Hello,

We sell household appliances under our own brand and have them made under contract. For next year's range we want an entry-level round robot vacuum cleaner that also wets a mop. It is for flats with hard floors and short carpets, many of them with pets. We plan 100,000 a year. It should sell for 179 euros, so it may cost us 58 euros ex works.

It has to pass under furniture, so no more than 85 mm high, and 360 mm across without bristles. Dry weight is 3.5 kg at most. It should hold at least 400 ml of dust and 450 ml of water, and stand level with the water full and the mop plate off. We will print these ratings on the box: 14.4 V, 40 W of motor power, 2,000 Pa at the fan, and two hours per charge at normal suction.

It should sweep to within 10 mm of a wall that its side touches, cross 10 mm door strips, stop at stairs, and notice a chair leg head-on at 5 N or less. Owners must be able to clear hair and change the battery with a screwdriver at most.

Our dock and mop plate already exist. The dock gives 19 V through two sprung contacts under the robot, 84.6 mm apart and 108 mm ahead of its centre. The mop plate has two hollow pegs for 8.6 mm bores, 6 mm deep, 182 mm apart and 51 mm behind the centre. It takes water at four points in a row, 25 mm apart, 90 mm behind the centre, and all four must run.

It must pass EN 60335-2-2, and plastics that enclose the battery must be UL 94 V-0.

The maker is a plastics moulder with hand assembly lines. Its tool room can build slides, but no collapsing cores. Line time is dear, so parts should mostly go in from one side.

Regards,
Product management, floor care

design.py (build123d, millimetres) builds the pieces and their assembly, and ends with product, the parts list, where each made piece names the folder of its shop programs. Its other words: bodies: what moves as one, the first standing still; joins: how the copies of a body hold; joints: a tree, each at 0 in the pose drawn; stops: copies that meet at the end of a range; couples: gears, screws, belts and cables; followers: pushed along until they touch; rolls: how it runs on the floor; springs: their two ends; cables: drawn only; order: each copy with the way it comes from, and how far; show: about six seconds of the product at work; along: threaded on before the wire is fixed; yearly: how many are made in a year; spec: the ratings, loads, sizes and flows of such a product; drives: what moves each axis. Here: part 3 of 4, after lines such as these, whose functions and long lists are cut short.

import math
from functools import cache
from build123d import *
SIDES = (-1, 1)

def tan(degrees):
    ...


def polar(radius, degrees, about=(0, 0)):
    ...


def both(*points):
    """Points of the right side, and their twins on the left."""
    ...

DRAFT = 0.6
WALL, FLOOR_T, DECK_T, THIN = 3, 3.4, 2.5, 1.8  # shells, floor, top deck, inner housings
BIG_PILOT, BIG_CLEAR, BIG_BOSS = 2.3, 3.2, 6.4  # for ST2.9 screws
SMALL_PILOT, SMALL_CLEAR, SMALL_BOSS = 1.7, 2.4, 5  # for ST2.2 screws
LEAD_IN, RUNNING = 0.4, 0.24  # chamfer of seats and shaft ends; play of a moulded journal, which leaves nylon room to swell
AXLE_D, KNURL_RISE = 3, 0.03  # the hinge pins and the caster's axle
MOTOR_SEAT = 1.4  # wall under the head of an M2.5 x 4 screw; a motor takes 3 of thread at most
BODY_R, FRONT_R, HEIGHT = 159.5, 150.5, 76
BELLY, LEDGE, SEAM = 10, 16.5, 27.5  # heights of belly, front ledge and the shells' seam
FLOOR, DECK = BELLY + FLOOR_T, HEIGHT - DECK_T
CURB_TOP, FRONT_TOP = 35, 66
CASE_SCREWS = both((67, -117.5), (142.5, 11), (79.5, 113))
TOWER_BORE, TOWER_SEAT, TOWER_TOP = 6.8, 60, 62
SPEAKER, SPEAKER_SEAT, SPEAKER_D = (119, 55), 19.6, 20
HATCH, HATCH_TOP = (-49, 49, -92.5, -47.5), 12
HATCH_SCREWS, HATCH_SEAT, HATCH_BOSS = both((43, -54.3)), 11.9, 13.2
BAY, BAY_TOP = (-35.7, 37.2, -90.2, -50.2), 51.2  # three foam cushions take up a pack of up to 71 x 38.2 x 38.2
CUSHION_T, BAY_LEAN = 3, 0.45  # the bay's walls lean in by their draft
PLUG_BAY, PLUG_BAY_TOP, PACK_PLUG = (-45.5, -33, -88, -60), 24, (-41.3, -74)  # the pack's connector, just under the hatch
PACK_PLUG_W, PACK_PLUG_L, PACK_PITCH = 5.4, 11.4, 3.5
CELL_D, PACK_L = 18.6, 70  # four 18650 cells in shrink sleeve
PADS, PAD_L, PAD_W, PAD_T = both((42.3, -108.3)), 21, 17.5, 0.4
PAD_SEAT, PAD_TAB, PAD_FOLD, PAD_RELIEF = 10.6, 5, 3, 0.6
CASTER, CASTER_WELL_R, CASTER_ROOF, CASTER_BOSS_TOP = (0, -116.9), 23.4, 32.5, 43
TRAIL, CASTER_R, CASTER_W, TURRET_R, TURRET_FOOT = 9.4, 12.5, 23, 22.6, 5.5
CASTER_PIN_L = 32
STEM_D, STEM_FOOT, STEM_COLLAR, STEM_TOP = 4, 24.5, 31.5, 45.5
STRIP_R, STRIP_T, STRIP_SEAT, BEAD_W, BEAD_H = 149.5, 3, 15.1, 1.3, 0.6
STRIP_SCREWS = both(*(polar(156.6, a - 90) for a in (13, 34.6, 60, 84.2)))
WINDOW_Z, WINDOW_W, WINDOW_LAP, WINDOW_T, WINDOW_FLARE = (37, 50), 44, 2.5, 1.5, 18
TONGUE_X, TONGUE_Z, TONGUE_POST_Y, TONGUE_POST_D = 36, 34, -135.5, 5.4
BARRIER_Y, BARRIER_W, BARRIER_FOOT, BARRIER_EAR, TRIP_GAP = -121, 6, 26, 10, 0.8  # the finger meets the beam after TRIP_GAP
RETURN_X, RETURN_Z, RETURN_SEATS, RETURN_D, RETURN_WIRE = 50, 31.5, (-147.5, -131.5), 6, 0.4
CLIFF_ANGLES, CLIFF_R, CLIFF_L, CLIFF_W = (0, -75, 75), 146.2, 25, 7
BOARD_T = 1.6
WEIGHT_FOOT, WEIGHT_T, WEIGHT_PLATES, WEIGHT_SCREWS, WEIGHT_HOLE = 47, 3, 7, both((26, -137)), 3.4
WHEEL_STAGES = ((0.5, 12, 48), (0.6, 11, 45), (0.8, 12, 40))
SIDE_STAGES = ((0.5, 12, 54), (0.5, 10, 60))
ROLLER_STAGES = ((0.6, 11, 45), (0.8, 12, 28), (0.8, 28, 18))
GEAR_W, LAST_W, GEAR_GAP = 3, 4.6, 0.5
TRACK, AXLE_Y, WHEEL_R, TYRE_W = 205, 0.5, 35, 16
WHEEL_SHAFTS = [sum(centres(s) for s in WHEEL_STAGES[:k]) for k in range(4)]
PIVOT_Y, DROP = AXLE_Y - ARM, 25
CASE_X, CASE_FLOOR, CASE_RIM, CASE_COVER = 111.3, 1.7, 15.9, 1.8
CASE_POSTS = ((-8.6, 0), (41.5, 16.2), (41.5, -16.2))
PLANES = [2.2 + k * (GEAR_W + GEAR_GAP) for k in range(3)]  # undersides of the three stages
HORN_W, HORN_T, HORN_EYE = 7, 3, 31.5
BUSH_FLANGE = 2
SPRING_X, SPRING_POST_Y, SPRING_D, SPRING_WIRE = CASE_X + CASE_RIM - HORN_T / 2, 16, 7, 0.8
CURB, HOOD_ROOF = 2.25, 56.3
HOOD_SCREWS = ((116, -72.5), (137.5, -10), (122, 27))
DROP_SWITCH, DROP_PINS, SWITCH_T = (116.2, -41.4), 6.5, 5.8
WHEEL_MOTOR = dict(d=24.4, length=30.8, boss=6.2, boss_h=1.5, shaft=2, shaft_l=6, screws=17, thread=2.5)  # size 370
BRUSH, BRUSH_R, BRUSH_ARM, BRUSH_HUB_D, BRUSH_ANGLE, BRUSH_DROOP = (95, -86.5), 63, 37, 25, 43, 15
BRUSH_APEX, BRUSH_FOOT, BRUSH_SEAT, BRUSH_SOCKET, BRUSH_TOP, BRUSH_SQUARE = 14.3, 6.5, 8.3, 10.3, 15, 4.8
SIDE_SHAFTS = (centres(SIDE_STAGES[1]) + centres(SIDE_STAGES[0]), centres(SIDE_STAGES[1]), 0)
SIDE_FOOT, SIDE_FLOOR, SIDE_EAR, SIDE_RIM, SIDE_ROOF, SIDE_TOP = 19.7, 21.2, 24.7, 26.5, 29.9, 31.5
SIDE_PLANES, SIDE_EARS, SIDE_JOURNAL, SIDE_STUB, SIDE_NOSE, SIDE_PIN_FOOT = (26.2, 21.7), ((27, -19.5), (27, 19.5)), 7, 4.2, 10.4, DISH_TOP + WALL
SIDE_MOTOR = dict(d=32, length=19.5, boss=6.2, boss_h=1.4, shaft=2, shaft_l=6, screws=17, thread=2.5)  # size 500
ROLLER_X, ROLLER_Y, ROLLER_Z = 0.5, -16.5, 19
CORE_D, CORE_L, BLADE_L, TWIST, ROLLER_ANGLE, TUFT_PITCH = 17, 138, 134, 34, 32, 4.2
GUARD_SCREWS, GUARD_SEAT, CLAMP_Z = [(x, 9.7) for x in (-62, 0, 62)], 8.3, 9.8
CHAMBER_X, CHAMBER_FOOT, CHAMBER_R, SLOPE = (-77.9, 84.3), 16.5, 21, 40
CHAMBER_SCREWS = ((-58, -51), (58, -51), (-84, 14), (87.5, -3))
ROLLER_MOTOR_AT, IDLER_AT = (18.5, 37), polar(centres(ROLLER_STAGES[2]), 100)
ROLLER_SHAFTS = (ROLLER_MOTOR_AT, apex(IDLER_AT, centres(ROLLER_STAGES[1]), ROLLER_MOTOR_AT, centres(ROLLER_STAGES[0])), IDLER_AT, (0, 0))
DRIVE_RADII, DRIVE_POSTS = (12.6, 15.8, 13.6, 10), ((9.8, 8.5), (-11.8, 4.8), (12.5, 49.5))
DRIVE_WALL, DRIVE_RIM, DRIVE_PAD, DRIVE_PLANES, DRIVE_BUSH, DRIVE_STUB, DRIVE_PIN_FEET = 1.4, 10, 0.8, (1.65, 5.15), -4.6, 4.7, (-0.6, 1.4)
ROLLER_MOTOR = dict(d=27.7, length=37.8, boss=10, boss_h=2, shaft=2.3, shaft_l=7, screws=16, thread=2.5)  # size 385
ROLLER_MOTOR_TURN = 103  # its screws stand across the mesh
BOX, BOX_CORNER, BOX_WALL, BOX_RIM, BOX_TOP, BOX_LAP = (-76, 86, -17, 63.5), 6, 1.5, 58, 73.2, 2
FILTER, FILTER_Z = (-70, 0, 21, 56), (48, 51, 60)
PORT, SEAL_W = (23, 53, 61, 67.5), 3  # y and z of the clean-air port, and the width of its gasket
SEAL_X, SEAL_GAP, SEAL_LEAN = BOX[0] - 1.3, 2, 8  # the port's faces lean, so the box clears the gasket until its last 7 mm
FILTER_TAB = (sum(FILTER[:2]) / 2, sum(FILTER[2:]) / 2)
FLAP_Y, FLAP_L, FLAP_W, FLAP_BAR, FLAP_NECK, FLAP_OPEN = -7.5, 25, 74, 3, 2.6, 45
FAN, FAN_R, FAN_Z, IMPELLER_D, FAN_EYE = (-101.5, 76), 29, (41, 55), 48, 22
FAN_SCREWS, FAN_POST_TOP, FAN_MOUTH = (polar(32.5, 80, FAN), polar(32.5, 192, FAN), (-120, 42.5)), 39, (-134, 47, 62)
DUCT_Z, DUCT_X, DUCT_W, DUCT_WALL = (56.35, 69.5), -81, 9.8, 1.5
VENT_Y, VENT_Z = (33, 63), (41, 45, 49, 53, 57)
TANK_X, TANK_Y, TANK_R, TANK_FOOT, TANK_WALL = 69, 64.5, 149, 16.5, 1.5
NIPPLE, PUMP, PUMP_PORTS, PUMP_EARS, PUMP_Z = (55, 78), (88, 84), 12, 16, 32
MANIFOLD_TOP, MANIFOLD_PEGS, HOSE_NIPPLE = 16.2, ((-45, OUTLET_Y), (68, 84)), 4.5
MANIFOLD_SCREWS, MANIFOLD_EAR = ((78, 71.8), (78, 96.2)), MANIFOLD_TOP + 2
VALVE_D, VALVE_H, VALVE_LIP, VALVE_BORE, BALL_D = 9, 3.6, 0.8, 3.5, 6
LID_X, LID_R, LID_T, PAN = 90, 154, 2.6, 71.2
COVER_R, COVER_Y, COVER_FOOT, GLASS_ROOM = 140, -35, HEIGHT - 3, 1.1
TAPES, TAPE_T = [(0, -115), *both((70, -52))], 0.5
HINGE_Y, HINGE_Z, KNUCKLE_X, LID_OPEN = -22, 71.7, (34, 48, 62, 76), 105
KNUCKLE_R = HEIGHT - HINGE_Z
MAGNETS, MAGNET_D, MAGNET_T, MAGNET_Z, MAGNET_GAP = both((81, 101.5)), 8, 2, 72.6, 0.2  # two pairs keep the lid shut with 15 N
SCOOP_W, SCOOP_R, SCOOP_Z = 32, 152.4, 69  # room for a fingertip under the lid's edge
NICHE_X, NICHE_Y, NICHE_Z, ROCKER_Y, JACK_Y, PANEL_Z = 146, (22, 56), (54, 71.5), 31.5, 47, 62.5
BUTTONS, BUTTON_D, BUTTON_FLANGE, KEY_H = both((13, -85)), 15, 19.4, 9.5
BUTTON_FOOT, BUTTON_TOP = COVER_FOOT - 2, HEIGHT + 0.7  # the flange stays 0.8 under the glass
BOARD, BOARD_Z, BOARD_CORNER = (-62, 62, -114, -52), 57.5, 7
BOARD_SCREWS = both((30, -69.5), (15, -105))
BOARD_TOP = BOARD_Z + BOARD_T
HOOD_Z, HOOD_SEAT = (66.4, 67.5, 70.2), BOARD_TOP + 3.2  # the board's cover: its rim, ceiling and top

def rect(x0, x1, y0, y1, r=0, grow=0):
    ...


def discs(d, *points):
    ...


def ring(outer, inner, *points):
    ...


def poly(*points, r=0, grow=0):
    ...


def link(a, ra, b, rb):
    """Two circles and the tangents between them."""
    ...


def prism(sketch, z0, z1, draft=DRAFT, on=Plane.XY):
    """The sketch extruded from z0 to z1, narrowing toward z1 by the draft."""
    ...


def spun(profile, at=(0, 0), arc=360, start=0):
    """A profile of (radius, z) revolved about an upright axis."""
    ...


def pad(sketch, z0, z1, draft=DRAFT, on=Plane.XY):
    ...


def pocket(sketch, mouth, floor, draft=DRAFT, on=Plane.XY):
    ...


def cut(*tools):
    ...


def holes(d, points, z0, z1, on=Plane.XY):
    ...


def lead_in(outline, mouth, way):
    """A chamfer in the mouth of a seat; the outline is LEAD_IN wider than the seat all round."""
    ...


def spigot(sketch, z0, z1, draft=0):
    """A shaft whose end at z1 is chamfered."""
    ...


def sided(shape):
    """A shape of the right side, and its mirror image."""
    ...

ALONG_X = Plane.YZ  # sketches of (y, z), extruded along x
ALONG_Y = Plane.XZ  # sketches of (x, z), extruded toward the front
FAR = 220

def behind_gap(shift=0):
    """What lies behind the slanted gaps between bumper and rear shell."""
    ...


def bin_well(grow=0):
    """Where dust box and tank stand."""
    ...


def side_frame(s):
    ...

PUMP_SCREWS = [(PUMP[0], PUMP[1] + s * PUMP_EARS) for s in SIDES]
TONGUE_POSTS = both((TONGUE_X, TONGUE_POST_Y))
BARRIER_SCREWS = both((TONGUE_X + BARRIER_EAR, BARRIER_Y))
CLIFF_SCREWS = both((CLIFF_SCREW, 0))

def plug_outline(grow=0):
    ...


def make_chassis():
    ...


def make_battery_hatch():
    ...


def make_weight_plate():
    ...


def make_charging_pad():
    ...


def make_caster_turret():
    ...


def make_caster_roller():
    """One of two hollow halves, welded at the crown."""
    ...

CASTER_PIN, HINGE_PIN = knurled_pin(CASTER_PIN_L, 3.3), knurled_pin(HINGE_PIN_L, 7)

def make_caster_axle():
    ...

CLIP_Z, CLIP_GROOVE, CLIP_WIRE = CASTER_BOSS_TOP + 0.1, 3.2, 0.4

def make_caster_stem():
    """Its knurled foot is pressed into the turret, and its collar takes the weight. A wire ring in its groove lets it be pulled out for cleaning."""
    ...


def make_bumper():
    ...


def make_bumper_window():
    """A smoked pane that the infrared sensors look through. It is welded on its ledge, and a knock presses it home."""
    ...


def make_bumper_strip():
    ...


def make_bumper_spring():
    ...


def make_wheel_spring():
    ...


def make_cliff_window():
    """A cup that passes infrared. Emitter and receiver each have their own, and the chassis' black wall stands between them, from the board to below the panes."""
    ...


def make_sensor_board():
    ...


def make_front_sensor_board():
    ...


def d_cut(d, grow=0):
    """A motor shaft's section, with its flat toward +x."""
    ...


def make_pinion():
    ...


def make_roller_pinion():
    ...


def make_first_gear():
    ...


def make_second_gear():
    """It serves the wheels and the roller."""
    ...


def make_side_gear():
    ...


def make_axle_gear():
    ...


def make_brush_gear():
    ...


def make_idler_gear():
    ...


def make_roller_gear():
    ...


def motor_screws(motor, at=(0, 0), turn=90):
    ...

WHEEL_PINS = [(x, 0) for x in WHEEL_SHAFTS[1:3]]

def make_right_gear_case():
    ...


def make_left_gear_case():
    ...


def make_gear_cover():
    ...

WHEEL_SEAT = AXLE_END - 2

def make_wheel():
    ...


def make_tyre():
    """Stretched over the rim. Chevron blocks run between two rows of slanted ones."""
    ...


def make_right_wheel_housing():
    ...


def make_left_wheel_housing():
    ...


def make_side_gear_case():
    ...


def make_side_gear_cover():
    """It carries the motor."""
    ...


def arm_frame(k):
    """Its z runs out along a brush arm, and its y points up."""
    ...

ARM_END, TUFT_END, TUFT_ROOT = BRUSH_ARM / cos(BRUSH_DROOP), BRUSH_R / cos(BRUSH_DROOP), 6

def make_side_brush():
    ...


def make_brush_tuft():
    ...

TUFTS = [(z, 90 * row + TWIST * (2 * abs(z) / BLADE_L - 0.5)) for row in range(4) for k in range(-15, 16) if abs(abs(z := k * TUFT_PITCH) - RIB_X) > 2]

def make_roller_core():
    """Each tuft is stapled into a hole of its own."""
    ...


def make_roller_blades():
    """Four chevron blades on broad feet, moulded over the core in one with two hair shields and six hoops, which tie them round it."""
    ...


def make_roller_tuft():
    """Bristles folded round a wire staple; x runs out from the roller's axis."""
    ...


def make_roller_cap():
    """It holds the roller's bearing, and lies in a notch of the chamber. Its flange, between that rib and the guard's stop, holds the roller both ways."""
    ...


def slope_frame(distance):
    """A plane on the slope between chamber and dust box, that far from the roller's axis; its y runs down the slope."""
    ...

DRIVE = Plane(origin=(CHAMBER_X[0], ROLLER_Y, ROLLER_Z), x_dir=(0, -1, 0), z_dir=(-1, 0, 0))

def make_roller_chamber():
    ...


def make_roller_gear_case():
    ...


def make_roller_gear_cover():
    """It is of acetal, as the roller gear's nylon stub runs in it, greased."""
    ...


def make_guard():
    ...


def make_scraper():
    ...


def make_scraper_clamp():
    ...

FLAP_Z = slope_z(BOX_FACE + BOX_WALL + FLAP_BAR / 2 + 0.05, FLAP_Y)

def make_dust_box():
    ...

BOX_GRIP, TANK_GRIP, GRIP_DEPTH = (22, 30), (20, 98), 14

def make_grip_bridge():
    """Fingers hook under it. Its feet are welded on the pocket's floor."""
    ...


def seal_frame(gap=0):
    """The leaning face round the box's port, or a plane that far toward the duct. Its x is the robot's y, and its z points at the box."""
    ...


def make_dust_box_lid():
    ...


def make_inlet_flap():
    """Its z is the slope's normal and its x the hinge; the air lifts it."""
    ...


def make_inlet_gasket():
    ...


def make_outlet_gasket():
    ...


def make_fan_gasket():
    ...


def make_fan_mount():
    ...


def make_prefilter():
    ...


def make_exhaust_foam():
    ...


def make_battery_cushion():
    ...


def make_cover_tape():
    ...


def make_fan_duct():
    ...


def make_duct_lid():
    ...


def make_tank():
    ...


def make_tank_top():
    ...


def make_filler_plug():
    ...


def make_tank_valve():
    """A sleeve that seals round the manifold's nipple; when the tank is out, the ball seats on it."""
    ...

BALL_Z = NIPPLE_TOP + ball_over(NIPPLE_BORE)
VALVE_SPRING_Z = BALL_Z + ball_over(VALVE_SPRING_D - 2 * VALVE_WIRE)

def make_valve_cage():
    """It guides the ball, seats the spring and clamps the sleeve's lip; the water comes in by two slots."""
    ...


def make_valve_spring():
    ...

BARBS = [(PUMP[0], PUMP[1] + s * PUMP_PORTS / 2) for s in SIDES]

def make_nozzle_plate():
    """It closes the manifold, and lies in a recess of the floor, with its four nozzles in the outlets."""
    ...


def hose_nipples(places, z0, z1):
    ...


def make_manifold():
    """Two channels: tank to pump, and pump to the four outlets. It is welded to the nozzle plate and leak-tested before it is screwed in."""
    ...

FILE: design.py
# ---------------------------------------------------------------- top shell, lid and main board
def skirt_solid(inset):
    r = BODY_R - inset
    with BuildSketch() as profile:
        top = HEIGHT - inset * DECK_T / WALL
        add(poly((0, SEAM - inset), (r, SEAM - inset), (r - (HEIGHT - SEAM) * tan(DRAFT), top), (0, top)))
        fillet(profile.vertices().group_by(Axis.Y)[-1].sort_by(Axis.X)[-1], 3.8 - inset)
    return spun(profile.sketch, start=-90) & prism(behind_gap(inset), SEAM - inset, HEIGHT + 1)


def lid_outline(grow=0):
    with BuildSketch() as outline:
        add(rect(-LID_X, LID_X, HINGE_Y - KNUCKLE_R, FAR, grow=grow) & discs(2 * (LID_R + grow)))
        fillet(outline.vertices().group_by(Axis.Y)[-1], 12 + grow)
    return outline.sketch


def cover_outline(grow=0):
    with BuildSketch() as outline:
        add(rect(-FAR, FAR, -FAR, COVER_Y + grow) & discs(2 * (COVER_R + grow)))
        fillet(outline.vertices().group_by(Axis.Y)[-1], 8 + grow)
    return outline.sketch


def well_mouth():
    return (bin_well(1) & discs(2 * TANK_R + 2)) + rect(-LID_X - 0.4, LID_X + 0.4, HINGE_Y - KNUCKLE_R - 0.3, 17) + rect(DUCT_X + 1, 0, 0, PORT[1] + SEAL_W + 1)


def vents():
    return Sketch([rect(*VENT_Y, z - 1, z + 1, 0.9).face() for z in VENT_Z])


def niche():
    return rect(*NICHE_Y, *NICHE_Z, 3)


def panel_holes():
    """Cut-outs for a 15 x 10.5 rocker switch and an M8 jack."""
    return rect(ROCKER_Y - 6.75, ROCKER_Y + 6.75, PANEL_Z - 4.25, PANEL_Z + 4.25) + discs(8.2, (JACK_Y, PANEL_Z))


def scoop():
    return rect(-SCOOP_W / 2, SCOOP_W / 2, TANK_R - 5, FAR)


HINGE = (HINGE_Y, HINGE_Z)


def knuckle(x0, x1, tail):
    return prism(discs(2 * KNUCKLE_R, HINGE) + tail, -FAR, FAR, 0, ALONG_X) & prism(rect(x0, x1, -60, 20), HEIGHT, 60)


@cache
def make_top_shell():
    r = FRONT_R + 0.5
    with BuildPart() as shell:
        add(skirt_solid(0))
        cut(skirt_solid(WALL))
        pocket(discs(2 * r + 1.2), SEAM - 1, DECK)
        pocket(discs(2 * BODY_R - 3) & behind_gap(4), SEAM, SEAM + 2.2, 0)
        add(spun(poly((0, DECK), (r, DECK), (r, HEIGHT - 1.2), (r - 1.2, HEIGHT), (0, HEIGHT)), start=90))
        pad(lid_outline(3) & rect(-FAR, FAR, 17, FAR), DECK + 1, PAN, 0)
        pad(cover_outline(3), DECK + 1, PAN - TAPE_T, 0)
        pad(discs(BIG_BOSS + 0.4, *CASE_SCREWS), DECK, TOWER_TOP)
        pocket(cover_outline(GLASS_ROOM), HEIGHT, COVER_FOOT - TAPE_T, 0)
        pad((ring(2 * COVER_R + 4, 2 * COVER_R - 2) & poly((0, 0), polar(FAR, -135), polar(FAR, -45))) - rect(-CASE_SCREWS[1][0] - 8, CASE_SCREWS[1][0] + 8, -FAR, 0), PAN, WINDOW_Z[1] + 5)  # it hides the inside behind the bumper's gap
        add(prism(rect(-SCOOP_W / 2 - 2, SCOOP_W / 2 + 2, 0, FAR) - discs(2 * SCOOP_R), DECK + 1, SCOOP_Z - 2) & skirt_solid(1))
        pocket(scoop(), HEIGHT, SCOOP_Z)
        pocket(lid_outline(0.3), HEIGHT, HEIGHT - LID_T - 0.2, 0)
        pocket(well_mouth(), HEIGHT, PAN - 1, 0)
        pocket(Pos(*HINGE) * Rot(0, 0, LID_OPEN) * rect(0, 10, 0, KNUCKLE_R), -LID_X - 0.4, LID_X + 0.4, 0, ALONG_X)  # the open lid leans on this bevel, past its centre
        add(sided(knuckle(*KNUCKLE_X[1:3], poly((HINGE_Y, HEIGHT), (HINGE_Y - 10, HEIGHT), (HINGE_Y - 10, DECK), (HINGE_Y - 1.5, HINGE_Z - 3.9)))))
        cut(*sided(prism(discs(AXLE_D + 0.1, HINGE), KNUCKLE_X[1] - 1, KNUCKLE_X[2] + 1, 0, ALONG_X)))
        seat = MAGNET_Z - MAGNET_GAP
        pad(discs(MAGNET_D + 5.4, *MAGNETS), PAN, seat - MAGNET_T - 1.3)
        holes(MAGNET_D + 3.6, MAGNETS, HEIGHT, seat)
        holes(MAGNET_D + 0.1, MAGNETS, seat, seat - MAGNET_T)
        add(sided(prism(Pos(DROP_SWITCH[0], DROP_SWITCH[1] - 2) * rect(-4, 4, -1, 1), PAN, HOOD_ROOF + SWITCH_T + 0.1)))  # these keep the drop switches on their pegs
        holes(BIG_PILOT, CASE_SCREWS, TOWER_TOP, PAN - 0.5)
        holes(BUTTON_FLANGE + 1, BUTTONS, PAN - TAPE_T, HEIGHT)
        add(prism(rect(NICHE_X - 2.1, FAR, NICHE_Y[0] - 2.3, NICHE_Y[1] + 2.3), DECK + 1, NICHE_Z[0] - 2) & skirt_solid(1))
        pocket(niche(), BODY_R + 1, NICHE_X, 1, ALONG_X)
        pocket(panel_holes(), NICHE_X + 1, NICHE_X - 3, 0, ALONG_X)
        pocket(vents(), -BODY_R, -BODY_R + 25, 0, ALONG_X)
    return shell.part


def make_top_cover():
    """Toughened glass, bedded on three strips of foam tape."""
    with BuildPart() as cover:
        pad(cover_outline(), COVER_FOOT, HEIGHT, 0)
        chamfer(cover.faces().sort_by(Axis.Z)[-1].edges(), 0.4)
        holes(BUTTON_D + 2 * GLASS_ROOM, BUTTONS, COVER_FOOT, HEIGHT)
    return cover.part


LID_KNUCKLES = ((KNUCKLE_X[0], KNUCKLE_X[1] - 0.3), (KNUCKLE_X[2] + 0.3, KNUCKLE_X[3]))


def make_top_lid():
    under = HEIGHT - LID_T
    side = discs(2 * KNUCKLE_R, HINGE) + rect(HINGE_Y, FAR, under, HEIGHT)
    with BuildPart() as lid:
        add(prism(lid_outline(), under, HEIGHT, 0) & prism(side, -FAR, FAR, 0, ALONG_X))
        cut(*sided(prism(rect(KNUCKLE_X[1] - 0.3, KNUCKLE_X[2] + 0.3, -40, HINGE_Y + KNUCKLE_R + 1.9, 1), under, HEIGHT, 0)))
        for x0, x1 in LID_KNUCKLES:
            add(sided(knuckle(x0, x1, rect(HINGE_Y, HINGE_Y + KNUCKLE_R, HINGE_Z, HEIGHT))))
        cut(*sided(prism(discs(AXLE_D, HINGE), KNUCKLE_X[0] - 1, KNUCKLE_X[3] + 1, 0, ALONG_X)))
        pad(discs(MAGNET_D + 3, *MAGNETS), under, MAGNET_Z, 0)
        holes(MAGNET_D + 0.1, MAGNETS, MAGNET_Z, MAGNET_Z + MAGNET_T)
    return lid.part


def make_hinge_pin():
    with BuildPart() as hinge_pin:
        add(spun(poly(*HINGE_PIN)))
    return hinge_pin.part


KEY_TOP = BOARD_TOP + KEY_H


def make_button():
    flange, r = BUTTON_FOOT + 1.2, BUTTON_D / 2
    with BuildPart() as button:
        add(spun(poly((0, BUTTON_TOP), (r - 0.6, BUTTON_TOP), (r, BUTTON_TOP - 0.6), (r + 0.05, flange), (BUTTON_FLANGE / 2, flange), (BUTTON_FLANGE / 2, BUTTON_FOOT), (0, BUTTON_FOOT))))
        pocket(discs(BUTTON_D - 3), BUTTON_FOOT, BUTTON_TOP - 1.7)
        pad(discs(6.2), BUTTON_TOP - 1, KEY_TOP - 3)
        holes(3.44, [(0, 0)], KEY_TOP - 4, KEY_TOP)
        pocket(discs(2.4), KEY_TOP, BUTTON_TOP - 1.9, 1)
    return button.part


BOARD_OUTLINE = [(BOARD[0], BOARD[3]), (BOARD[0], BOARD[2] + BOARD_CORNER), (BOARD[0] + BOARD_CORNER, BOARD[2]), (BOARD[1] - BOARD_CORNER, BOARD[2]), (BOARD[1], BOARD[2] + BOARD_CORNER), (BOARD[1], BOARD[3])]


def make_main_board():
    with BuildPart() as board:
        pad(poly(*BOARD_OUTLINE), 0, BOARD_T, 0)
        holes(BIG_CLEAR, BOARD_SCREWS, 0, BOARD_T)
    return board.part


def make_board_cover():
    """It keeps dust and drips off the board, and shares its screws."""
    rim, ceiling, top = HOOD_Z
    with BuildPart() as cover:
        pad(poly(*BOARD_OUTLINE, r=3), rim, top)
        pocket(poly(*BOARD_OUTLINE, r=1, grow=-2), rim, ceiling, 0)
        pad(discs(9.2, *BOARD_SCREWS), ceiling, BOARD_TOP)
        pocket(discs(6.2, *BOARD_SCREWS), top, HOOD_SEAT)
        holes(BIG_CLEAR, BOARD_SCREWS, BOARD_TOP, HOOD_SEAT)
        holes(7.5, BUTTONS, ceiling, top)
    return cover.part


# ---------------------------------------------------------------- bought parts
def screw(d, length, head, height, point):
    """A cross-recessed pan head screw; the head bears on z = 0."""
    r = d / 2
    tip = [(0.2 * r, -length), (r, 0.8 * d - length)] if point else [(0.76 * r, -length), (r, 0.12 * d - length)]
    with BuildPart() as part:
        add(spun(poly((0, -length), *tip, (r, 0), (head / 2, 0), (head / 2, 0.55 * height), (0.43 * head, 0.83 * height), (0.3 * head, height), (0, height))))
        pocket(rect(-0.27 * head, 0.27 * head, -0.06 * head, 0.06 * head) + rect(-0.06 * head, 0.06 * head, -0.27 * head, 0.27 * head), height, 0.35 * height, 0)
    return part.part


def tapping(d, length):
    return screw(d, length, 1.9 * d, 0.83 * d, point=True)


def pin(d, length):
    with BuildPart() as part:
        pad(discs(d), 0, length, 0)
        chamfer(part.edges().filter_by(GeomType.CIRCLE), d / 10)
    return part.part


def sleeve(bore, outside, length):
    with BuildPart() as part:
        pad(ring(outside, bore), 0, length, 0)
    return part.part


def flanged_bush(bore, length):
    """Its flange seats on z = 0."""
    with BuildPart() as bush:
        spigot(discs(bore + 4), BUSH_FLANGE, BUSH_FLANGE - length)
        pad(discs(bore + 8), 0, BUSH_FLANGE, 0)
        holes(bore, [(0, 0)], BUSH_FLANGE, -length)
        lead_in(discs(bore + 2 * LEAD_IN), BUSH_FLANGE, -1)
    return bush.part


def make_magnet():
    with BuildPart() as magnet:
        pad(discs(MAGNET_D), 0, MAGNET_T, 0)
        chamfer(magnet.edges().filter_by(GeomType.CIRCLE), 0.15)
    return magnet.part


def make_valve_ball():
    with BuildPart() as ball:
        Sphere(BALL_D / 2)
    return ball.part


def make_stem_clip():
    with BuildPart() as clip:
        add(spun(discs(CLIP_WIRE, (STEM_D / 2, CLIP_WIRE / 2)), arc=300))
    return clip.part


def motor_tabs(motor):
    return both((0.33 * motor["d"], 0))

def motor_can(motor):
    """The front is on z = 0, and the screws lie along y."""
    length = motor["length"]
    with BuildPart() as can:
        pad(discs(motor["d"]), 0, 3 - length, 0)
        fillet(can.faces().sort_by(Axis.Z)[-1].edges(), 0.9)
        pad(discs(motor["d"] - 1), 3 - length, -length, 0)
        pad(discs(motor["boss"]), 0, motor["boss_h"], 0)
        holes(motor["thread"], motor_screws(motor), 0, -4)
        for x, y in motor_tabs(motor):
            pad(rect(x - 0.2, x + 0.2, -1.2, 1.2), -length, -length - 3, 0)
        holes(motor["shaft"] + 0.04, [(0, 0)], 5, -length)
    return can.part


ENCODER_Z, ENCODER_PLUG = -WHEEL_MOTOR["length"] - 2.5, (-10.5, -7.2)


def make_wheel_motor():
    """With its Hall board and plug."""
    with BuildPart() as motor:
        add(motor_can(WHEEL_MOTOR))
        pad(ring(WHEEL_MOTOR["d"] - 0.6, 4), ENCODER_Z + 1.2, ENCODER_Z, 0)
        pad(rect(*ENCODER_PLUG, -5, 5), ENCODER_Z, ENCODER_Z - 4, 0)
        pad(rect(-1.5, 1.5, -9.5, -7.5), ENCODER_Z, ENCODER_Z - 2.5, 0)
    return motor.part


def rotor(motor, magnet=False):
    with BuildPart() as shaft:
        pad(d_cut(motor["shaft"]), 0, motor["shaft_l"], 0)
        pad(discs(motor["shaft"]), motor["boss_h"] + 0.15, ENCODER_Z - 1 if magnet else -motor["length"], 0)
        if magnet:
            pad(discs(13), ENCODER_Z - 0.6, ENCODER_Z - 2.8, 0)
    return shaft.part


LEVER_HINGE, LEVER_LIFT = (-5.4, 5.3), 12.5


def make_drop_switch():
    with BuildPart() as switch:
        pad(rect(-6.4, 6.4, -1.5, 5, 0.4), -SWITCH_T / 2, SWITCH_T / 2, 0)
        holes(2, both((DROP_PINS / 2, 0)), -SWITCH_T, SWITCH_T)
        holes(1.3, [LEVER_HINGE], -1.7, 1.7)
        for x in (-5.08, 0, 5.08):
            pad(rect(x - 0.25, x + 0.25, -5, -1.5), -0.6, 0.6, 0)
    return switch.part


def make_drop_lever():
    with BuildPart() as lever:
        pad(discs(1.2) + rect(0, 10.8, -0.15, 0.15), -1.6, 1.6, 0)
    return lever.part


def make_light_barrier():
    """A slotted photo-interrupter with one screw ear."""
    with BuildPart() as barrier:
        pad(rect(-6, 6, -BARRIER_W / 2, BARRIER_W / 2), 0, 10.5, 0)
        pad(link((3, 0), BARRIER_W / 2, (BARRIER_EAR, 0), BARRIER_W / 2), 0, 2, 0)
        pocket(rect(-1.6, 1.6, -4, 4), 11, 4.5, 0)
        holes(SMALL_CLEAR, [(BARRIER_EAR, 0)], 0, 2)
    return barrier.part


def make_battery():
    with BuildPart() as pack:
        pad(rect(-CELL_D, CELL_D, -CELL_D, CELL_D, CELL_D / 2), -PACK_L / 2, PACK_L / 2, 0, ALONG_X)
        fillet(pack.faces().filter_by(Axis.X).edges(), 1)
    return pack.part


def make_battery_socket():
    """Its rim seats on z = 0; two wings spring out under the panel."""
    end = PACK_PLUG_L / 2
    with BuildPart() as socket:
        pad(plug_outline(), -8, 4, 0)
        pad(rect(-PACK_PLUG_W / 2, PACK_PLUG_W / 2, -end - 1.2, end + 1.2), 0, 1, 0)
        for s in SIDES:
            pad(poly((s * (end - 0.2), -2.1), (s * (end + 0.6), -2.1), (s * (end + 0.6), -2.6), (s * (end - 0.2), -6.5)), -1.5, 1.5, 0, ALONG_X)
        pocket(plug_outline(-0.8), -8, -2, 0)
    return socket.part


def make_battery_plug():
    """Its wires leave at the side, which leaves both ends free for finger and thumb."""
    with BuildPart() as plug:
        pad(plug_outline(), -8, -13, 0)
        pad(plug_outline(-0.79), -8, -2.5, 0)
    return plug.part


def make_speaker():
    with BuildPart() as speaker:
        add(spun(poly((0, 1), (8.4, 0.5), (8.4, 0), (SPEAKER_D / 2, 0), (SPEAKER_D / 2, 1.2), (7.3, 2.5), (5, 2.5), (5, 4), (0, 4))))
        pad(rect(-3.5, 3.5, -8, -5.5), 1.5, 3, 0)  # solder pads
    return speaker.part


def fan_outline(grow=0):
    x, y0, y1 = FAN_MOUTH
    return discs(2 * (FAN_R + grow), FAN) + rect(x - 2 * (grow < 0), FAN[0], y0 + 0.2 - grow, y1 + grow)


def make_fan():
    """Volute, brushless motor and driver; it draws from above and blows to the left."""
    low, high = FAN_Z
    with BuildPart() as fan:
        pad(fan_outline(), low, high, 0)
        for at in FAN_SCREWS:
            pad(link(at, 3.3, FAN, 3.3), low, high, 0)
        pad(discs(6.6, *FAN_SCREWS), high, DUCT_Z[0], 0)
        pocket(fan_outline(-1.3), high - 1.3, low + 1.3, 0)
        holes(FAN_EYE, [FAN], high, high - 2)
        pad(discs(30, FAN), low, low - 12, 0)
        holes(3.04, [FAN], low - 10, low + 2)
        holes(BIG_CLEAR, FAN_SCREWS, low, DUCT_Z[0])
    return fan.part


def make_impeller():
    low, high = FAN_Z[0] + 2, FAN_Z[1] - 2
    vane = ring(35, 33.4, (0, 13)) & ring(IMPELLER_D, FAN_EYE - 2) & rect(0, 30, -10, 14)
    with BuildPart() as impeller:
        pad(discs(IMPELLER_D), low, low + 1, 0)
        pad(ring(IMPELLER_D, FAN_EYE), high - 1, high, 0)
        add([Rot(0, 0, 40 * k) * prism(vane, low + 1, high - 1, 0) for k in range(9)])
        pad(discs(9), low + 1, low + 5, 25)
        pad(discs(3), low, low - 11.9, 0)
    return impeller.part


def make_hepa_filter():
    x0, x1, y0, y1 = FILTER
    low, high = FILTER_Z[1:]
    folds = [(x0 + 2 + k * (x1 - x0 - 4) / 32, (low + 0.5, high - 1.7)[k % 2]) for k in range(33)]
    with BuildPart() as cartridge:
        pad(rect(*FILTER, 2, -1.05), low, high, 0)
        pad(rect(*FILTER, 2, 0.35), low + 1, high - 2, 0)  # its foam edge, squeezed by a quarter
        pocket(rect(*FILTER, grow=-2), low, high, 0)
        pad(poly(*folds, *[(x, z + 1.2) for x, z in folds[::-1]]), -y0 - 1, -y1 + 1, 0, ALONG_Y)
        pad(Pos(FILTER_TAB[0], 0) * rect(-1, 1, y0 + 1.5, y1 - 1.5), low, low + 3, 0)  # a bar, whose pull tab passes through the prefilter
        pad(Pos(*FILTER_TAB) * rect(-0.7, 0.7, -8, 8), low, low - 15, 0)
        pad(Pos(*FILTER_TAB) * rect(-1.3, 1.3, -8, 8), low - 13, low - 15, 0)
    return cartridge.part


def make_pump():
    """A diaphragm pump with its motor upright, and both nipples below."""
    with BuildPart() as pump:
        pad(discs(24), 0, 13, 0)
        pad(link((0, -PUMP_EARS), 3.5, (0, PUMP_EARS), 3.5), 0, 2, 0)
        pad(discs(20) & rect(-7.6, 7.6, -11, 11), 13, 33, 0)
        ports = [(0, s * PUMP_PORTS / 2) for s in SIDES]
        hose_nipples(ports, 0, -7)
        holes(2, ports, -7, 5)
        pocket(link(ports[0], 1, ports[1], 1), 3, 5, 0)
        holes(BIG_CLEAR, [(0, s * PUMP_EARS) for s in SIDES], 0, 2)
        for _, y in ports:
            pad(rect(-1, 1, y - 0.2, y + 0.2), 33, 35.5, 0)
    return pump.part


def make_key():
    with BuildPart() as key:
        pad(rect(-3, 3, -3, 3), 0, 3.5, 0)
        holes(3.6, [(0, 0)], 2.45, 3.5)
        for y in (-2.25, 2.25):
            pad(rect(-4.6, 4.6, y - 0.35, y + 0.35), 0, 0.3, 0)
    return key.part


def make_key_plunger():
    with BuildPart() as plunger:
        pad(discs(3.5), 2.7, KEY_H, 0)
    return plunger.part


def make_power_switch():
    """The rim seats on z = 0; two wings spring out behind the panel."""
    with BuildPart() as switch:
        pad(rect(-7.5, 7.5, -5.25, 5.25, 0.6), 0, 1.5, 10)
        pad(rect(-6.7, 6.7, -4.2, 4.2), 0, -10.5, 0)
        add(sided(prism(poly((6.5, -2.2), (7.25, -2.2), (7.25, -2.8), (6.5, -7)), -1.8, 1.8, 0, ALONG_Y)))
        pocket(rect(-5.6, 5.6, -3.4, 3.4), 2, -4, 0)
        holes(1.3, [(0, 0.75)], -3.9, 3.9, ALONG_Y)
        for x in (0, 5):
            pad(rect(x - 0.4, x + 0.4, -1.4, 1.4), -10.5, -16.5, 0)
    return switch.part


def make_power_rocker():
    with BuildPart() as rocker:
        pad(discs(10.8) & poly((0, 1), (6, 2.2), (6, -2), (-6, -2), (-6, 2.2)), -3.25, 3.25, 0, ALONG_Y)
        pad(discs(1.2), -3.8, 3.8, 0, ALONG_Y)
    return rocker.part


def make_jack():
    """For a 5.5 x 2.1 barrel plug."""
    with BuildPart() as jack:
        add(spun(poly((0, -13), (3.25, -13), (3.25, -8), (4, -8), (4, 0), (5, 0), (5, 2), (2.85, 2), (2.85, -7), (1, -7), (1, 1), (0, 1))))
    return jack.part


def make_jack_nut():
    with BuildPart() as nut:
        with BuildSketch():
            RegularPolygon(6.5, 6, major_radius=False)
            Circle(4, mode=Mode.SUBTRACT)
        extrude(amount=4)
    return nut.part


# ---------------------------------------------------------------- where the pieces stand
NAMES = {-1: "left", 1: "right"}
FLIP = Rot(180, 0, 0)
UP, DOWN = [0, 0, 1], [0, 0, -1]


def meshing(angle, at, count, mate_at, mate_count):
    """The angle at which a mate's teeth fall into those of a gear that stands at this angle."""
    way = math.degrees(math.atan2(mate_at[1] - at[1], mate_at[0] - at[0]))
    return way + 180 + (180 - (angle - way) * count) / mate_count


def train(shafts, stages, output_angle):
    """The angles of all gears of a train, from the motor's on."""
    angles = [output_angle]
    for k in reversed(range(len(stages))):
        angles.insert(0, meshing(angles[0], shafts[k + 1], stages[k][2], shafts[k], stages[k][1]))
    return angles


def arm(s):
    return Plane(origin=(s * CASE_X, PIVOT_Y, WHEEL_R), x_dir=(0, 1, 0), z_dir=(s, 0, 0)).location


def on_arm(s, k, z):
    """On shaft k of a wheel's gear train."""
    return arm(s) * Pos(WHEEL_SHAFTS[k], 0, z) * Rot(0, 0, train([(x, 0) for x in WHEEL_SHAFTS], WHEEL_STAGES, 0)[k])


def on_side(s, k, z):
    """On shaft k of a side brush's gear train."""
    return side_frame(s) * Pos(SIDE_SHAFTS[k], 0, z) * Rot(0, 0, train([(x, 0) for x in SIDE_SHAFTS], SIDE_STAGES, -s * BRUSH_ANGLE)[k])


def on_drive(k, z):
    """On shaft k of the roller's gear train."""
    return DRIVE.location * Pos(*ROLLER_SHAFTS[k], z) * Rot(0, 0, train(ROLLER_SHAFTS, ROLLER_STAGES, -ROLLER_ANGLE)[k])


def drop_switch_at(s):
    return Pos(s * DROP_SWITCH[0], DROP_SWITCH[1], HOOD_ROOF + SWITCH_T / 2) * Rot(0, 0, 180) * Rot(0, 90 + 90 * s, 0)


def side_motor_at(s):
    return side_frame(s) * Pos(SIDE_SHAFTS[0], 0, SIDE_TOP) * FLIP


def barrier_at(s):
    return Pos(s * TONGUE_X, BARRIER_Y, BARRIER_FOOT) * Rot(0, 0, 90 - 90 * s)


def cliff_at(angle):
    return Rot(0, 0, angle) * Pos(0, -CLIFF_R)


def spot(place, x=0, y=0, z=0):
    return [round(v, 3) for v in (place * Pos(x, y, z)).position]


ROLLER_AT = Pos(ROLLER_X, ROLLER_Y, ROLLER_Z) * ALONG_X.location
SPINNING = ROLLER_AT * Rot(0, 0, ROLLER_ANGLE)
ROLLER_MOTOR_PLACE = DRIVE.location * Pos(*ROLLER_MOTOR_AT, -DRIVE_PAD) * Rot(0, 0, ROLLER_MOTOR_TURN - 90)
ROCKER_AT, JACK_AT = (Pos(NICHE_X, y, PANEL_Z) * ALONG_X.location for y in (ROCKER_Y, JACK_Y))
ROCKER_TILT = 11
VENT_WAY = 180 - math.degrees(math.asin(sum(VENT_Y) / 2 / (BODY_R - WALL)))
PACK_AT, PACK_PLUG_AT = (BAY[0] + BAY_LEAN + PACK_L / 2, BAY[3] - BAY_LEAN - CELL_D, HATCH_TOP + CELL_D), Pos(*PACK_PLUG, PLUG_BAY_TOP + 2)
CUSHION_RISE = PACK_AT[2] - BELLY + 1
CUSHIONS = [  # on the bay's roof, front wall and right end
    Pos(*PACK_AT[:2], BAY_TOP) * FLIP,
    Pos(PACK_AT[0], BAY[2], BELLY - 1) * Rot(-90 - DRAFT, 0, 0) * Pos(0, -CUSHION_RISE),
    Pos(BAY[1], PACK_AT[1], BELLY - 1) * Rot(0, 0, 90) * Rot(-90 - DRAFT, 0, 0) * Pos(0, -CUSHION_RISE),
]
SPRING_Z = WHEEL_R + HORN_EYE

if __name__ == "__main__":
    small, long_small, case_screw = tapping(2.2, 6.5), tapping(2.2, 16), tapping(2.2, 9.5)
    big, long_big = tapping(2.9, 9.5), tapping(2.9, 25)
    motor_screw, long_motor_screw = (screw(2.5, length, 5, 2.1, point=False) for length in (4, 5))
    short_pin, long_pin, washer = pin(2, 12), pin(2, 16), sleeve(3.2, 7, 0.5)
    steel_pinion, first_gear, second_gear, axle_gear = make_pinion(), make_first_gear(), make_second_gear(), make_axle_gear()
    side_gear, brush_gear, brush, tuft = make_side_gear(), make_brush_gear(), make_side_brush(), make_brush_tuft()
    wheel, tyre, bristles = make_wheel(), make_tyre(), make_roller_tuft()
    window, cliff_window, weight_plate, tape, bridge = make_bumper_window(), make_cliff_window(), make_weight_plate(), make_cover_tape(), make_grip_bridge()
    assembly = Compound(children=[
        Location() * make_chassis(),  # Chassis-1
        Location() * make_top_shell(),  # Top shell-1
        Location() * make_top_cover(),  # Top cover-1
        *[Pos(*at, COVER_FOOT - TAPE_T) * tape for at in TAPES],  # Cover tape
        Location() * make_top_lid(),  # Top lid-1
        *[Pos(s * KNUCKLE_X[0], *HINGE) * Rot(0, 90 * s, 0) * make_hinge_pin() for s in SIDES],  # Hinge pin
        *[Pos(*at, MAGNET_Z) * make_magnet() for at in MAGNETS],  # Lid magnet
        *[Pos(*at, MAGNET_Z - MAGNET_GAP - MAGNET_T) * make_magnet() for at in MAGNETS],  # Shell magnet
        *[Pos(*at, TOWER_SEAT) * FLIP * big for at in CASE_SCREWS],  # Shell screw
        Location() * make_bumper(),  # Bumper-1
        *[Rot(0, 0, a) * window for a in CLIFF_ANGLES],  # Bumper window
        Location() * make_bumper_strip(),  # Bumper strip-1
        *[Pos(*at, STRIP_SEAT) * FLIP * small for at in STRIP_SCREWS],  # Strip screw
        *[Pos(s * RETURN_X, RETURN_SEATS[1], RETURN_Z) * ALONG_Y.location * make_bumper_spring() for s in SIDES],  # Bumper spring
        *[Pos(*at, TONGUE_Z + 1.7) * washer for at in TONGUE_POSTS],  # Tongue washer
        *[Pos(*at, TONGUE_Z + 2.2) * big for at in TONGUE_POSTS],  # Tongue screw
        *[barrier_at(s) * make_light_barrier() for s in SIDES],  # Light barrier
        *[Pos(*at, BARRIER_FOOT + 2) * small for at in BARRIER_SCREWS],  # Barrier screw
        *[cliff_at(a) * Rot(0, 0, turn) * cliff_window for a in CLIFF_ANGLES for turn in (0, 180)],  # Cliff window
        cliff_at(0) * Pos(0, 0, CURB_TOP) * make_front_sensor_board(),  # Front sensor board-1
        *[cliff_at(a) * Pos(0, 0, CURB_TOP) * make_sensor_board() for a in CLIFF_ANGLES[1:]],  # Sensor board
        *[cliff_at(a) * Pos(*at, CURB_TOP + BOARD_T) * small for a in CLIFF_ANGLES for at in CLIFF_SCREWS],  # Sensor screw
        *[Pos(0, 0, WEIGHT_FOOT + k * WEIGHT_T) * weight_plate for k in range(WEIGHT_PLATES)],  # Weight plate
        *[Pos(*at, WEIGHT_FOOT + WEIGHT_PLATES * WEIGHT_T) * tapping(2.9, 32) for at in WEIGHT_SCREWS],  # Weight screw
        Pos(*PACK_AT) * make_battery(),  # Battery-1
        *[place * make_battery_cushion() for place in CUSHIONS],  # Battery cushion
        PACK_PLUG_AT * make_battery_socket(),  # Battery socket-1
        PACK_PLUG_AT * make_battery_plug(),  # Battery plug-1
        Location() * make_battery_hatch(),  # Battery hatch-1
        *[Pos(*at, HATCH_SEAT) * FLIP * small for at in HATCH_SCREWS],  # Hatch screw
        *[Pos(*at, PAD_SEAT - PAD_T) * make_charging_pad() for at in PADS],  # Charging pad
        Pos(*CASTER) * make_caster_turret(),  # Caster turret-1
        Pos(*CASTER) * make_caster_stem(),  # Caster stem-1
        Pos(*CASTER, CLIP_Z) * make_stem_clip(),  # Stem clip-1
        Pos(-CASTER_PIN_L / 2, CASTER[1] + TRAIL, CASTER_R) * ALONG_X.location * make_caster_axle(),  # Caster axle-1
        *[Pos(0, CASTER[1] + TRAIL, CASTER_R) * Rot(0, 90 * s, 0) * make_caster_roller() for s in SIDES],  # Caster roller
        arm(-1) * make_left_gear_case(),  # Left gear case-1
        arm(1) * make_right_gear_case(),  # Right gear case-1
        *[arm(s) * make_gear_cover() for s in SIDES],  # Gear cover
        *[arm(s) * Pos(*at, CASE_RIM + CASE_COVER) * case_screw for s in SIDES for at in CASE_POSTS],  # Cover screw
        *[arm(s) * make_wheel_motor() for s in SIDES],  # Wheel motor
        *[on_arm(s, 0, 0) * rotor(WHEEL_MOTOR, magnet=True) for s in SIDES],  # Wheel rotor
        *[arm(s) * Pos(*at, MOTOR_SEAT) * motor_screw for s in SIDES for at in motor_screws(WHEEL_MOTOR)],  # Wheel motor screw
        *[arm(s) * Pos(*at) * long_pin for s in SIDES for at in WHEEL_PINS],  # Wheel gear pin
        *[on_arm(s, 0, PLANES[0] - 0.25) * steel_pinion for s in SIDES],  # Wheel pinion
        *[on_arm(s, 1, PLANES[0]) * first_gear for s in SIDES],  # First gear
        *[on_arm(s, 2, PLANES[1]) * second_gear for s in SIDES],  # Second gear
        *[on_arm(s, 3, 0) * axle_gear for s in SIDES],  # Axle gear
        *[on_arm(s, 3, CASE_FLOOR) * flanged_bush(8, 8) for s in SIDES],  # Axle bush
        *[on_arm(s, 3, 0) * wheel for s in SIDES],  # Wheel
        *[Pos(s * TRACK / 2, AXLE_Y, WHEEL_R) * ALONG_X.location * tyre for s in SIDES],  # Tyre
        *[on_arm(s, 3, WHEEL_SEAT) * FLIP * big for s in SIDES],  # Wheel screw
        Location() * make_left_wheel_housing(),  # Left wheel housing-1
        Location() * make_right_wheel_housing(),  # Right wheel housing-1
        *[Pos(s * x, y, CURB_TOP + 2) * big for s in SIDES for x, y in HOOD_SCREWS],  # Housing screw
        *[Pos(s * SPRING_X, SPRING_POST_Y, SPRING_Z) * ALONG_Y.location * make_wheel_spring() for s in SIDES],  # Wheel spring
        *[drop_switch_at(s) * make_drop_switch() for s in SIDES],  # Drop switch
        *[drop_switch_at(s) * Pos(*LEVER_HINGE) * Rot(0, 0, LEVER_LIFT) * make_drop_lever() for s in SIDES],  # Drop lever
        *[side_frame(s) * make_side_gear_case() for s in SIDES],  # Side gear case
        *[side_frame(s) * make_side_gear_cover() for s in SIDES],  # Side gear cover
        *[side_frame(s) * Pos(*at, SIDE_RIM + THIN) * big for s in SIDES for at in SIDE_EARS],  # Side case screw
        *[side_motor_at(s) * motor_can(SIDE_MOTOR) for s in SIDES],  # Side motor
        *[on_side(s, 0, SIDE_TOP) * FLIP * rotor(SIDE_MOTOR) for s in SIDES],  # Side rotor
        *[side_motor_at(s) * Pos(*at, MOTOR_SEAT) * motor_screw for s in SIDES for at in motor_screws(SIDE_MOTOR)],  # Side motor screw
        *[on_side(s, 0, SIDE_PLANES[0] - 0.25) * steel_pinion for s in SIDES],  # Side pinion
        *[on_side(s, 1, SIDE_PIN_FOOT) * short_pin for s in SIDES],  # Side gear pin
        *[on_side(s, 1, SIDE_PLANES[0] + GEAR_W) * FLIP * side_gear for s in SIDES],  # Side gear
        *[on_side(s, 2, 0) * brush_gear for s in SIDES],  # Brush gear
        *[on_side(s, 2, 0) * brush for s in SIDES],  # Side brush
        *[on_side(s, 2, 0) * arm_frame(k).offset(ARM_END).location * tuft for s in SIDES for k in range(3)],  # Brush tuft
        *[on_side(s, 2, BRUSH_SEAT) * FLIP * small for s in SIDES],  # Brush screw
        Location() * make_roller_chamber(),  # Roller chamber-1
        *[Pos(*at, CHAMBER_FOOT + THIN) * small for at in CHAMBER_SCREWS],  # Chamber screw
        DRIVE.location * make_roller_gear_case(),  # Roller gear case-1
        DRIVE.location * make_roller_gear_cover(),  # Roller gear cover-1
        *[DRIVE.location * Pos(*at, DRIVE_RIM + DRIVE_WALL) * long_small for at in DRIVE_POSTS[:2]],  # Drive screw
        DRIVE.location * Pos(*DRIVE_POSTS[2], DRIVE_RIM + DRIVE_WALL) * small,  # Drive cover screw-1
        ROLLER_MOTOR_PLACE * motor_can(ROLLER_MOTOR),  # Roller motor-1
        on_drive(0, -DRIVE_PAD) * rotor(ROLLER_MOTOR),  # Roller rotor-1
        *[ROLLER_MOTOR_PLACE * Pos(*at, DRIVE_PAD + DRIVE_WALL) * long_motor_screw for at in motor_screws(ROLLER_MOTOR)],  # Roller motor screw
        on_drive(0, DRIVE_WALL) * make_roller_pinion(),  # Roller pinion-1
        on_drive(1, DRIVE_PIN_FEET[0]) * short_pin,  # Roller gear pin-1
        on_drive(2, DRIVE_PIN_FEET[1]) * pin(2, 10),  # Idler pin-1
        on_drive(1, DRIVE_PLANES[0]) * second_gear,  # Second gear-3
        on_drive(2, DRIVE_PLANES[1]) * make_idler_gear(),  # Idler gear-1
        on_drive(3, 0) * make_roller_gear(),  # Roller gear-1
        on_drive(3, DRIVE_WALL) * flanged_bush(6, 6),  # Roller bush-1
        SPINNING * make_roller_core(),  # Roller core-1
        SPINNING * make_roller_blades(),  # Roller blades-1
        *[SPINNING * Pos(0, 0, z) * Rot(0, 0, a) * bristles for z, a in TUFTS],  # Roller tuft
        ROLLER_AT * Pos(0, 0, CORE_L / 2 - 5) * sleeve(4, 6.9, 5),  # Bearing inner ring-1
        ROLLER_AT * Pos(0, 0, CORE_L / 2 - 5) * sleeve(7, 13, 5),  # Bearing outer ring-1
        ROLLER_AT * make_roller_cap(),  # Roller cap-1
        Location() * make_guard(),  # Guard-1
        Location() * make_scraper(),  # Scraper-1
        Location() * make_scraper_clamp(),  # Scraper clamp-1
        *[Pos(*at, GUARD_SEAT) * FLIP * small for at in GUARD_SCREWS],  # Guard screw
        slope_frame(CHAMBER_R + THIN).location * make_inlet_gasket(),  # Inlet gasket-1
        Location() * make_dust_box(),  # Dust box-1
        Location() * make_dust_box_lid(),  # Dust box lid-1
        Pos(ROLLER_X, FLAP_Y, FLAP_Z) * Rot(-SLOPE, 0, 0) * make_inlet_flap(),  # Inlet flap-1
        Location() * make_hepa_filter(),  # HEPA filter-1
        Pos(0, 0, FILTER_Z[0]) * make_prefilter(),  # Foam prefilter-1
        seal_frame(SEAL_GAP).location * make_outlet_gasket(),  # Outlet gasket-1
        Location() * make_fan_duct(),  # Fan duct-1
        Location() * make_duct_lid(),  # Duct lid-1
        Pos(*FAN, FAN_Z[1]) * make_fan_gasket(),  # Fan gasket-1
        Location() * make_fan(),  # Fan-1
        Pos(*FAN) * make_impeller(),  # Impeller-1
        *[Pos(*at, FAN_POST_TOP) * make_fan_mount() for at in FAN_SCREWS],  # Fan mount
        *[Pos(*at, DUCT_Z[0] + DUCT_WALL) * long_big for at in FAN_SCREWS],  # Fan screw
        Rot(0, 0, VENT_WAY) * Pos(BODY_R - WALL - 3.9, 0, VENT_Z[2]) * ALONG_X.location * make_exhaust_foam(),  # Exhaust foam-1
        Location() * make_tank(),  # Water tank-1
        Location() * make_tank_top(),  # Tank top-1
        *[Pos(*at, BOX_TOP - GRIP_DEPTH) * bridge for at in (BOX_GRIP, TANK_GRIP)],  # Grip bridge
        Location() * make_filler_plug(),  # Filler plug-1
        Pos(*NIPPLE, TANK_FOOT) * make_tank_valve(),  # Tank valve-1
        Pos(*NIPPLE, BALL_Z) * make_valve_ball(),  # Valve ball-1
        Pos(*NIPPLE, VALVE_SPRING_Z) * make_valve_spring(),  # Valve spring-1
        Pos(*NIPPLE) * make_valve_cage(),  # Valve cage-1
        Location() * make_manifold(),  # Manifold-1
        Location() * make_nozzle_plate(),  # Nozzle plate-1
        *[Pos(*at, MANIFOLD_EAR) * small for at in MANIFOLD_SCREWS],  # Manifold screw
        *[Pos(*at, MANIFOLD_TOP + 1) * sleeve(4, 6, 14) for at in BARBS],  # Water hose
        Pos(*PUMP, PUMP_Z) * make_pump(),  # Water pump-1
        *[Pos(*at, PUMP_Z + 2) * big for at in PUMP_SCREWS],  # Pump screw
        Pos(*SPEAKER, SPEAKER_SEAT) * make_speaker(),  # Speaker-1
        Pos(0, 0, BOARD_Z) * make_main_board(),  # Main board-1
        Location() * make_board_cover(),  # Board cover-1
        *[Pos(*at, HOOD_SEAT) * big for at in BOARD_SCREWS],  # Board screw
        *[Pos(*at, BOARD_TOP) * make_key() for at in BUTTONS],  # Key switch
        *[Pos(*at, BOARD_TOP) * make_key_plunger() for at in BUTTONS],  # Key plunger
        *[Pos(*at) * make_button() for at in BUTTONS],  # Button
        ROCKER_AT * make_power_switch(),  # Power switch-1
        ROCKER_AT * Pos(0, 0, 0.75) * Rot(0, ROCKER_TILT, 0) * make_power_rocker(),  # Power rocker-1
        JACK_AT * make_jack(),  # Charging jack-1
        JACK_AT * Pos(0, 0, -6) * make_jack_nut(),  # Jack nut-1
    ])


# ---------------------------------------------------------------- product
DARK, GREY, BLACK = "#3a3a3c plastic", "#58585a plastic", "#202022 plastic"
ACETAL, NYLON = "acetal (POM)", "PA6-GF30"


def made(material, finish, *names, folder=None):
    return {name: {"folder": folder or name.lower().replace(" ", "_"), "material": material, "finish": finish} for name in names}


def bought(what, *names, **more):
    return {name: {"bought": what, **more} for name in names}


def motor_entries(what, name, motor, grams):
    threads = [{"male": False, "d": motor["thread"], "pitch": 0.45, "from": [x, y, 0], "to": [x, y, -3]} for x, y in motor_screws(motor)]
    return bought(what, f"{name} motor", material="steel", finish="zinc steel", grams=grams[0], threads=threads) | bought(what, f"{name} rotor", material="steel", finish="steel", grams=grams[1])


def copies(name, count, group=0):
    """The names of so many copies; of the second lot of that many, with group 1."""
    return [f"{name}-{group * count + k + 1}" for k in range(count)]


def hinge(name, on, at, axis, **more):
    return {"name": name, "type": "hinge", "on": on, "moves": name, "at": list(at), "axis": list(axis), **more}


def slide(name, axis, at, travel, **more):
    return {"name": name, "type": "slide", "on": "frame", "moves": name, "at": list(at), "axis": list(axis), "range": [0, travel], **more}


def geared(joints, gears, stages):
    return [{"follows": joints[k], "drive": joints[k + 1], "ratio": -stage[2] / stage[1], "between": gears[k:k + 2]} for k, stage in reversed(list(enumerate(stages)))]


def put(names, way=None, travel=30, **more):
    return {"put": [names] if isinstance(names, str) else names, **({"from": list(way), "travel": travel} if way else {}), **more}


def group(name, *steps):
    return {"group": name, "steps": list(steps)}


X, LEFT = [1, 0, 0], [-1, 0, 0]
FAN_UNIT = "brushless fan motor in its volute, 14.4 V 22 W, 2000 Pa, ball bearings, PWM input and speed output"
DROP_UNIT = "subminiature microswitch with lever, 13 x 6, 3 A"
KEY_UNIT = "tactile switch 6 x 6 x 9.5, surface mount, 1.6 N"
ROCKER_UNIT = "snap-in rocker switch KCD11, 1-pole, 3 A"

pieces = {
    **made("PC-ABS V0", DARK, "Chassis"),
    **made("PC-ABS V0", GREY, "Battery hatch"),
    **made("PC-ABS", DARK, "Bumper", "Bumper strip", "Guard", "Top shell"),
    **made("PC-ABS", BLACK, "Top lid", "Roller chamber", "Nozzle plate"),
    **made("PC-ABS", GREY, "Fan duct", "Duct lid", "Manifold"),
    **made("ABS", GREY, "Button", "Inlet flap"),
    **made("ABS", BLACK, "Wheel", "Scraper clamp"),
    **made("ABS", DARK, "Roller core"),
    **made("PC", "#141416 plastic", "Bumper window"),
    **made("PC", GREY, "Cliff window"),
    **made("PC", "clear", "Dust box", "Dust box lid", "Water tank", "Tank top", "Valve cage", "Board cover", "Grip bridge"),
    **made(NYLON, "#2c2c2e plastic", "Left gear case", "Right gear case", "Gear cover", "Left wheel housing", "Right wheel housing", "Side gear case", "Side gear cover", "Roller gear case"),
    **made(ACETAL, "white plastic", "First gear", "Axle gear", "Brush gear", "Idler gear"),
    **made("PA6", "#e8e4d0 plastic", "Second gear", "Side gear", "Roller gear"),
    **made(ACETAL, DARK, "Caster turret", "Roller cap", "Roller gear cover"),
    **made("PA6", DARK, "Caster roller"),
    **made("TPE", "#303032 rubber", "Tyre", "Roller blades"),
    **made("TPU", DARK, "Side brush"),
    **made("rubber EPDM", "black rubber", "Scraper", "Fan mount"),

    **made("silicone", "grey rubber", "Filler plug", "Tank valve"),
    **made("foam", "black foam", "Inlet gasket", "Outlet gasket", "Fan gasket", "Foam prefilter", "Exhaust foam", "Battery cushion", "Cover tape"),
    **made("alloy steel 42CrMo4", "steel", "Wheel pinion", "Side pinion", folder="pinion"),
    **made("alloy steel 42CrMo4", "steel", "Roller pinion"),
    **made("cold-heading steel C10C", "zinc steel", "Caster stem", "Caster axle", "Hinge pin"),
    **made("steel DC01", "nickel", "Charging pad"),
    **made("galvanised steel DX51D", "zinc steel", "Weight plate"),
    **made("spring steel", "steel", "Bumper spring", "Wheel spring"),
    **made("stainless steel 304", "stainless steel", "Valve spring"),
    **made("FR4", "green", "Main board"),
    **made("FR4", "black", "Sensor board", "Front sensor board"),
    **bought("TAPPING 2.2x6.5", "Strip screw", "Barrier screw", "Sensor screw", "Hatch screw", "Brush screw", "Chamber screw", "Drive cover screw", "Guard screw", "Manifold screw"),
    **bought("TAPPING 2.2x9.5", "Cover screw"),
    **bought("TAPPING 2.2x16", "Drive screw"),
    **bought("TAPPING 2.9x9.5", "Shell screw", "Tongue screw", "Wheel screw", "Housing screw", "Side case screw", "Pump screw", "Board screw"),
    **bought("TAPPING 2.9x25", "Fan screw"),
    **bought("TAPPING 2.9x32", "Weight screw"),
    **bought("ISO7045 M2.5x4", "Wheel motor screw", "Side motor screw"),  # all motor screws go in with thread lock
    **bought("ISO7045 M2.5x5", "Roller motor screw"),
    **bought("ISO7089 M3", "Tongue washer"),
    **bought("ISO2338 2x12", "Side gear pin", "Roller gear pin"),
    **bought("ISO2338 2x10", "Idler pin"),
    **bought("ISO2338 2x16", "Wheel gear pin"),
    **bought("MAGNET 8x2", "Lid magnet", "Shell magnet"),
    **bought("round wire snap ring for a 4 mm shaft, wire 0.4", "Stem clip", material="spring steel", finish="steel", grams=0.01, flexible=True),
    **bought("stainless steel ball 6 mm", "Valve ball", material="stainless steel 316", finish="stainless steel", grams=0.9),
    **bought("toughened glass 3 mm, black, cut and drilled to size", "Top cover", material="glass", finish=BLACK, grams=153),
    **bought("panel-mount wire connector socket, 3-pole, 3.5 pitch, 10 A", "Battery socket", material="PA66", finish="black plastic", grams=1.2),
    **bought("right-angle wire connector plug, 3-pole, 3.5 pitch, 10 A", "Battery plug", material="PA66", finish="black plastic", grams=0.9),
    **bought("BEARING 624", "Bearing inner ring", "Bearing outer ring"),
    **bought("JACK 5.5x2.1", "Charging jack"),
    **bought("ISO4035 M8x1", "Jack nut"),
    **bought("flanged sintered bronze bush 8 x 12 x 8, flange 16 x 2", "Axle bush", material="sintered bronze", finish="bronze", grams=4.5),
    **bought("flanged sintered bronze bush 6 x 10 x 6, flange 14 x 2", "Roller bush", material="sintered bronze", finish="bronze", grams=3),
    **motor_entries("brushed DC motor 370, 12 V 3 W, 4800 rpm, D-cut shaft, with Hall encoder", "Wheel", WHEEL_MOTOR, (62, 2)),
    **motor_entries("brushed DC motor 500, 12 V 1 W, 4400 rpm, D-cut shaft", "Side", SIDE_MOTOR, (48, 0.6)),
    **motor_entries("brushed DC motor 385, 12 V 8 W, 9500 rpm, short D-cut shaft", "Roller", ROLLER_MOTOR, (74, 1.4)),
    **bought(FAN_UNIT, "Fan", material="PBT", finish=BLACK, grams=155),
    **bought(FAN_UNIT, "Impeller", material="PBT", finish=GREY, grams=25),
    **bought("lithium-ion battery pack 4S1P 18650, 14.4 V 3500 mAh, with protection board (10 A) and thermistor", "Battery", material="lithium-ion cells", finish="#2a62b8 plastic", grams=210),
    **bought("micro diaphragm water pump 12 V 2 W, 150 ml/min, with a sprung outlet valve", "Water pump", material="POM", finish="white plastic", grams=45),
    **bought("silicone hose 4 x 6", "Water hose", material="silicone", finish="clear", grams=0.3, tube=6),
    **bought("pleated HEPA filter 70 x 35 x 9, with a foam edge seal and a pull tab", "HEPA filter", material="foam and filter paper", finish="white", grams=8),
    **bought("nylon bristle tuft with its wire staple, 13.6 long", "Roller tuft", material="nylon bristles", finish=BLACK, grams=0.03, flexible=True),
    **bought("nylon bristle tuft, 33 long", "Brush tuft", material="nylon bristles", finish="#606062 plastic", grams=0.2, flexible=True),
    **bought("mylar loudspeaker, 20 mm, 32 ohm 0.25 W", "Speaker", material="zinc steel", finish="zinc steel", grams=2.5),
    **bought("slotted photo-interrupter sensor 3.3 V, 3 mm gap", "Light barrier", material="PC", finish="black plastic", grams=1),
    **bought(DROP_UNIT, "Drop switch", material="PBT", finish="black plastic", grams=0.5),
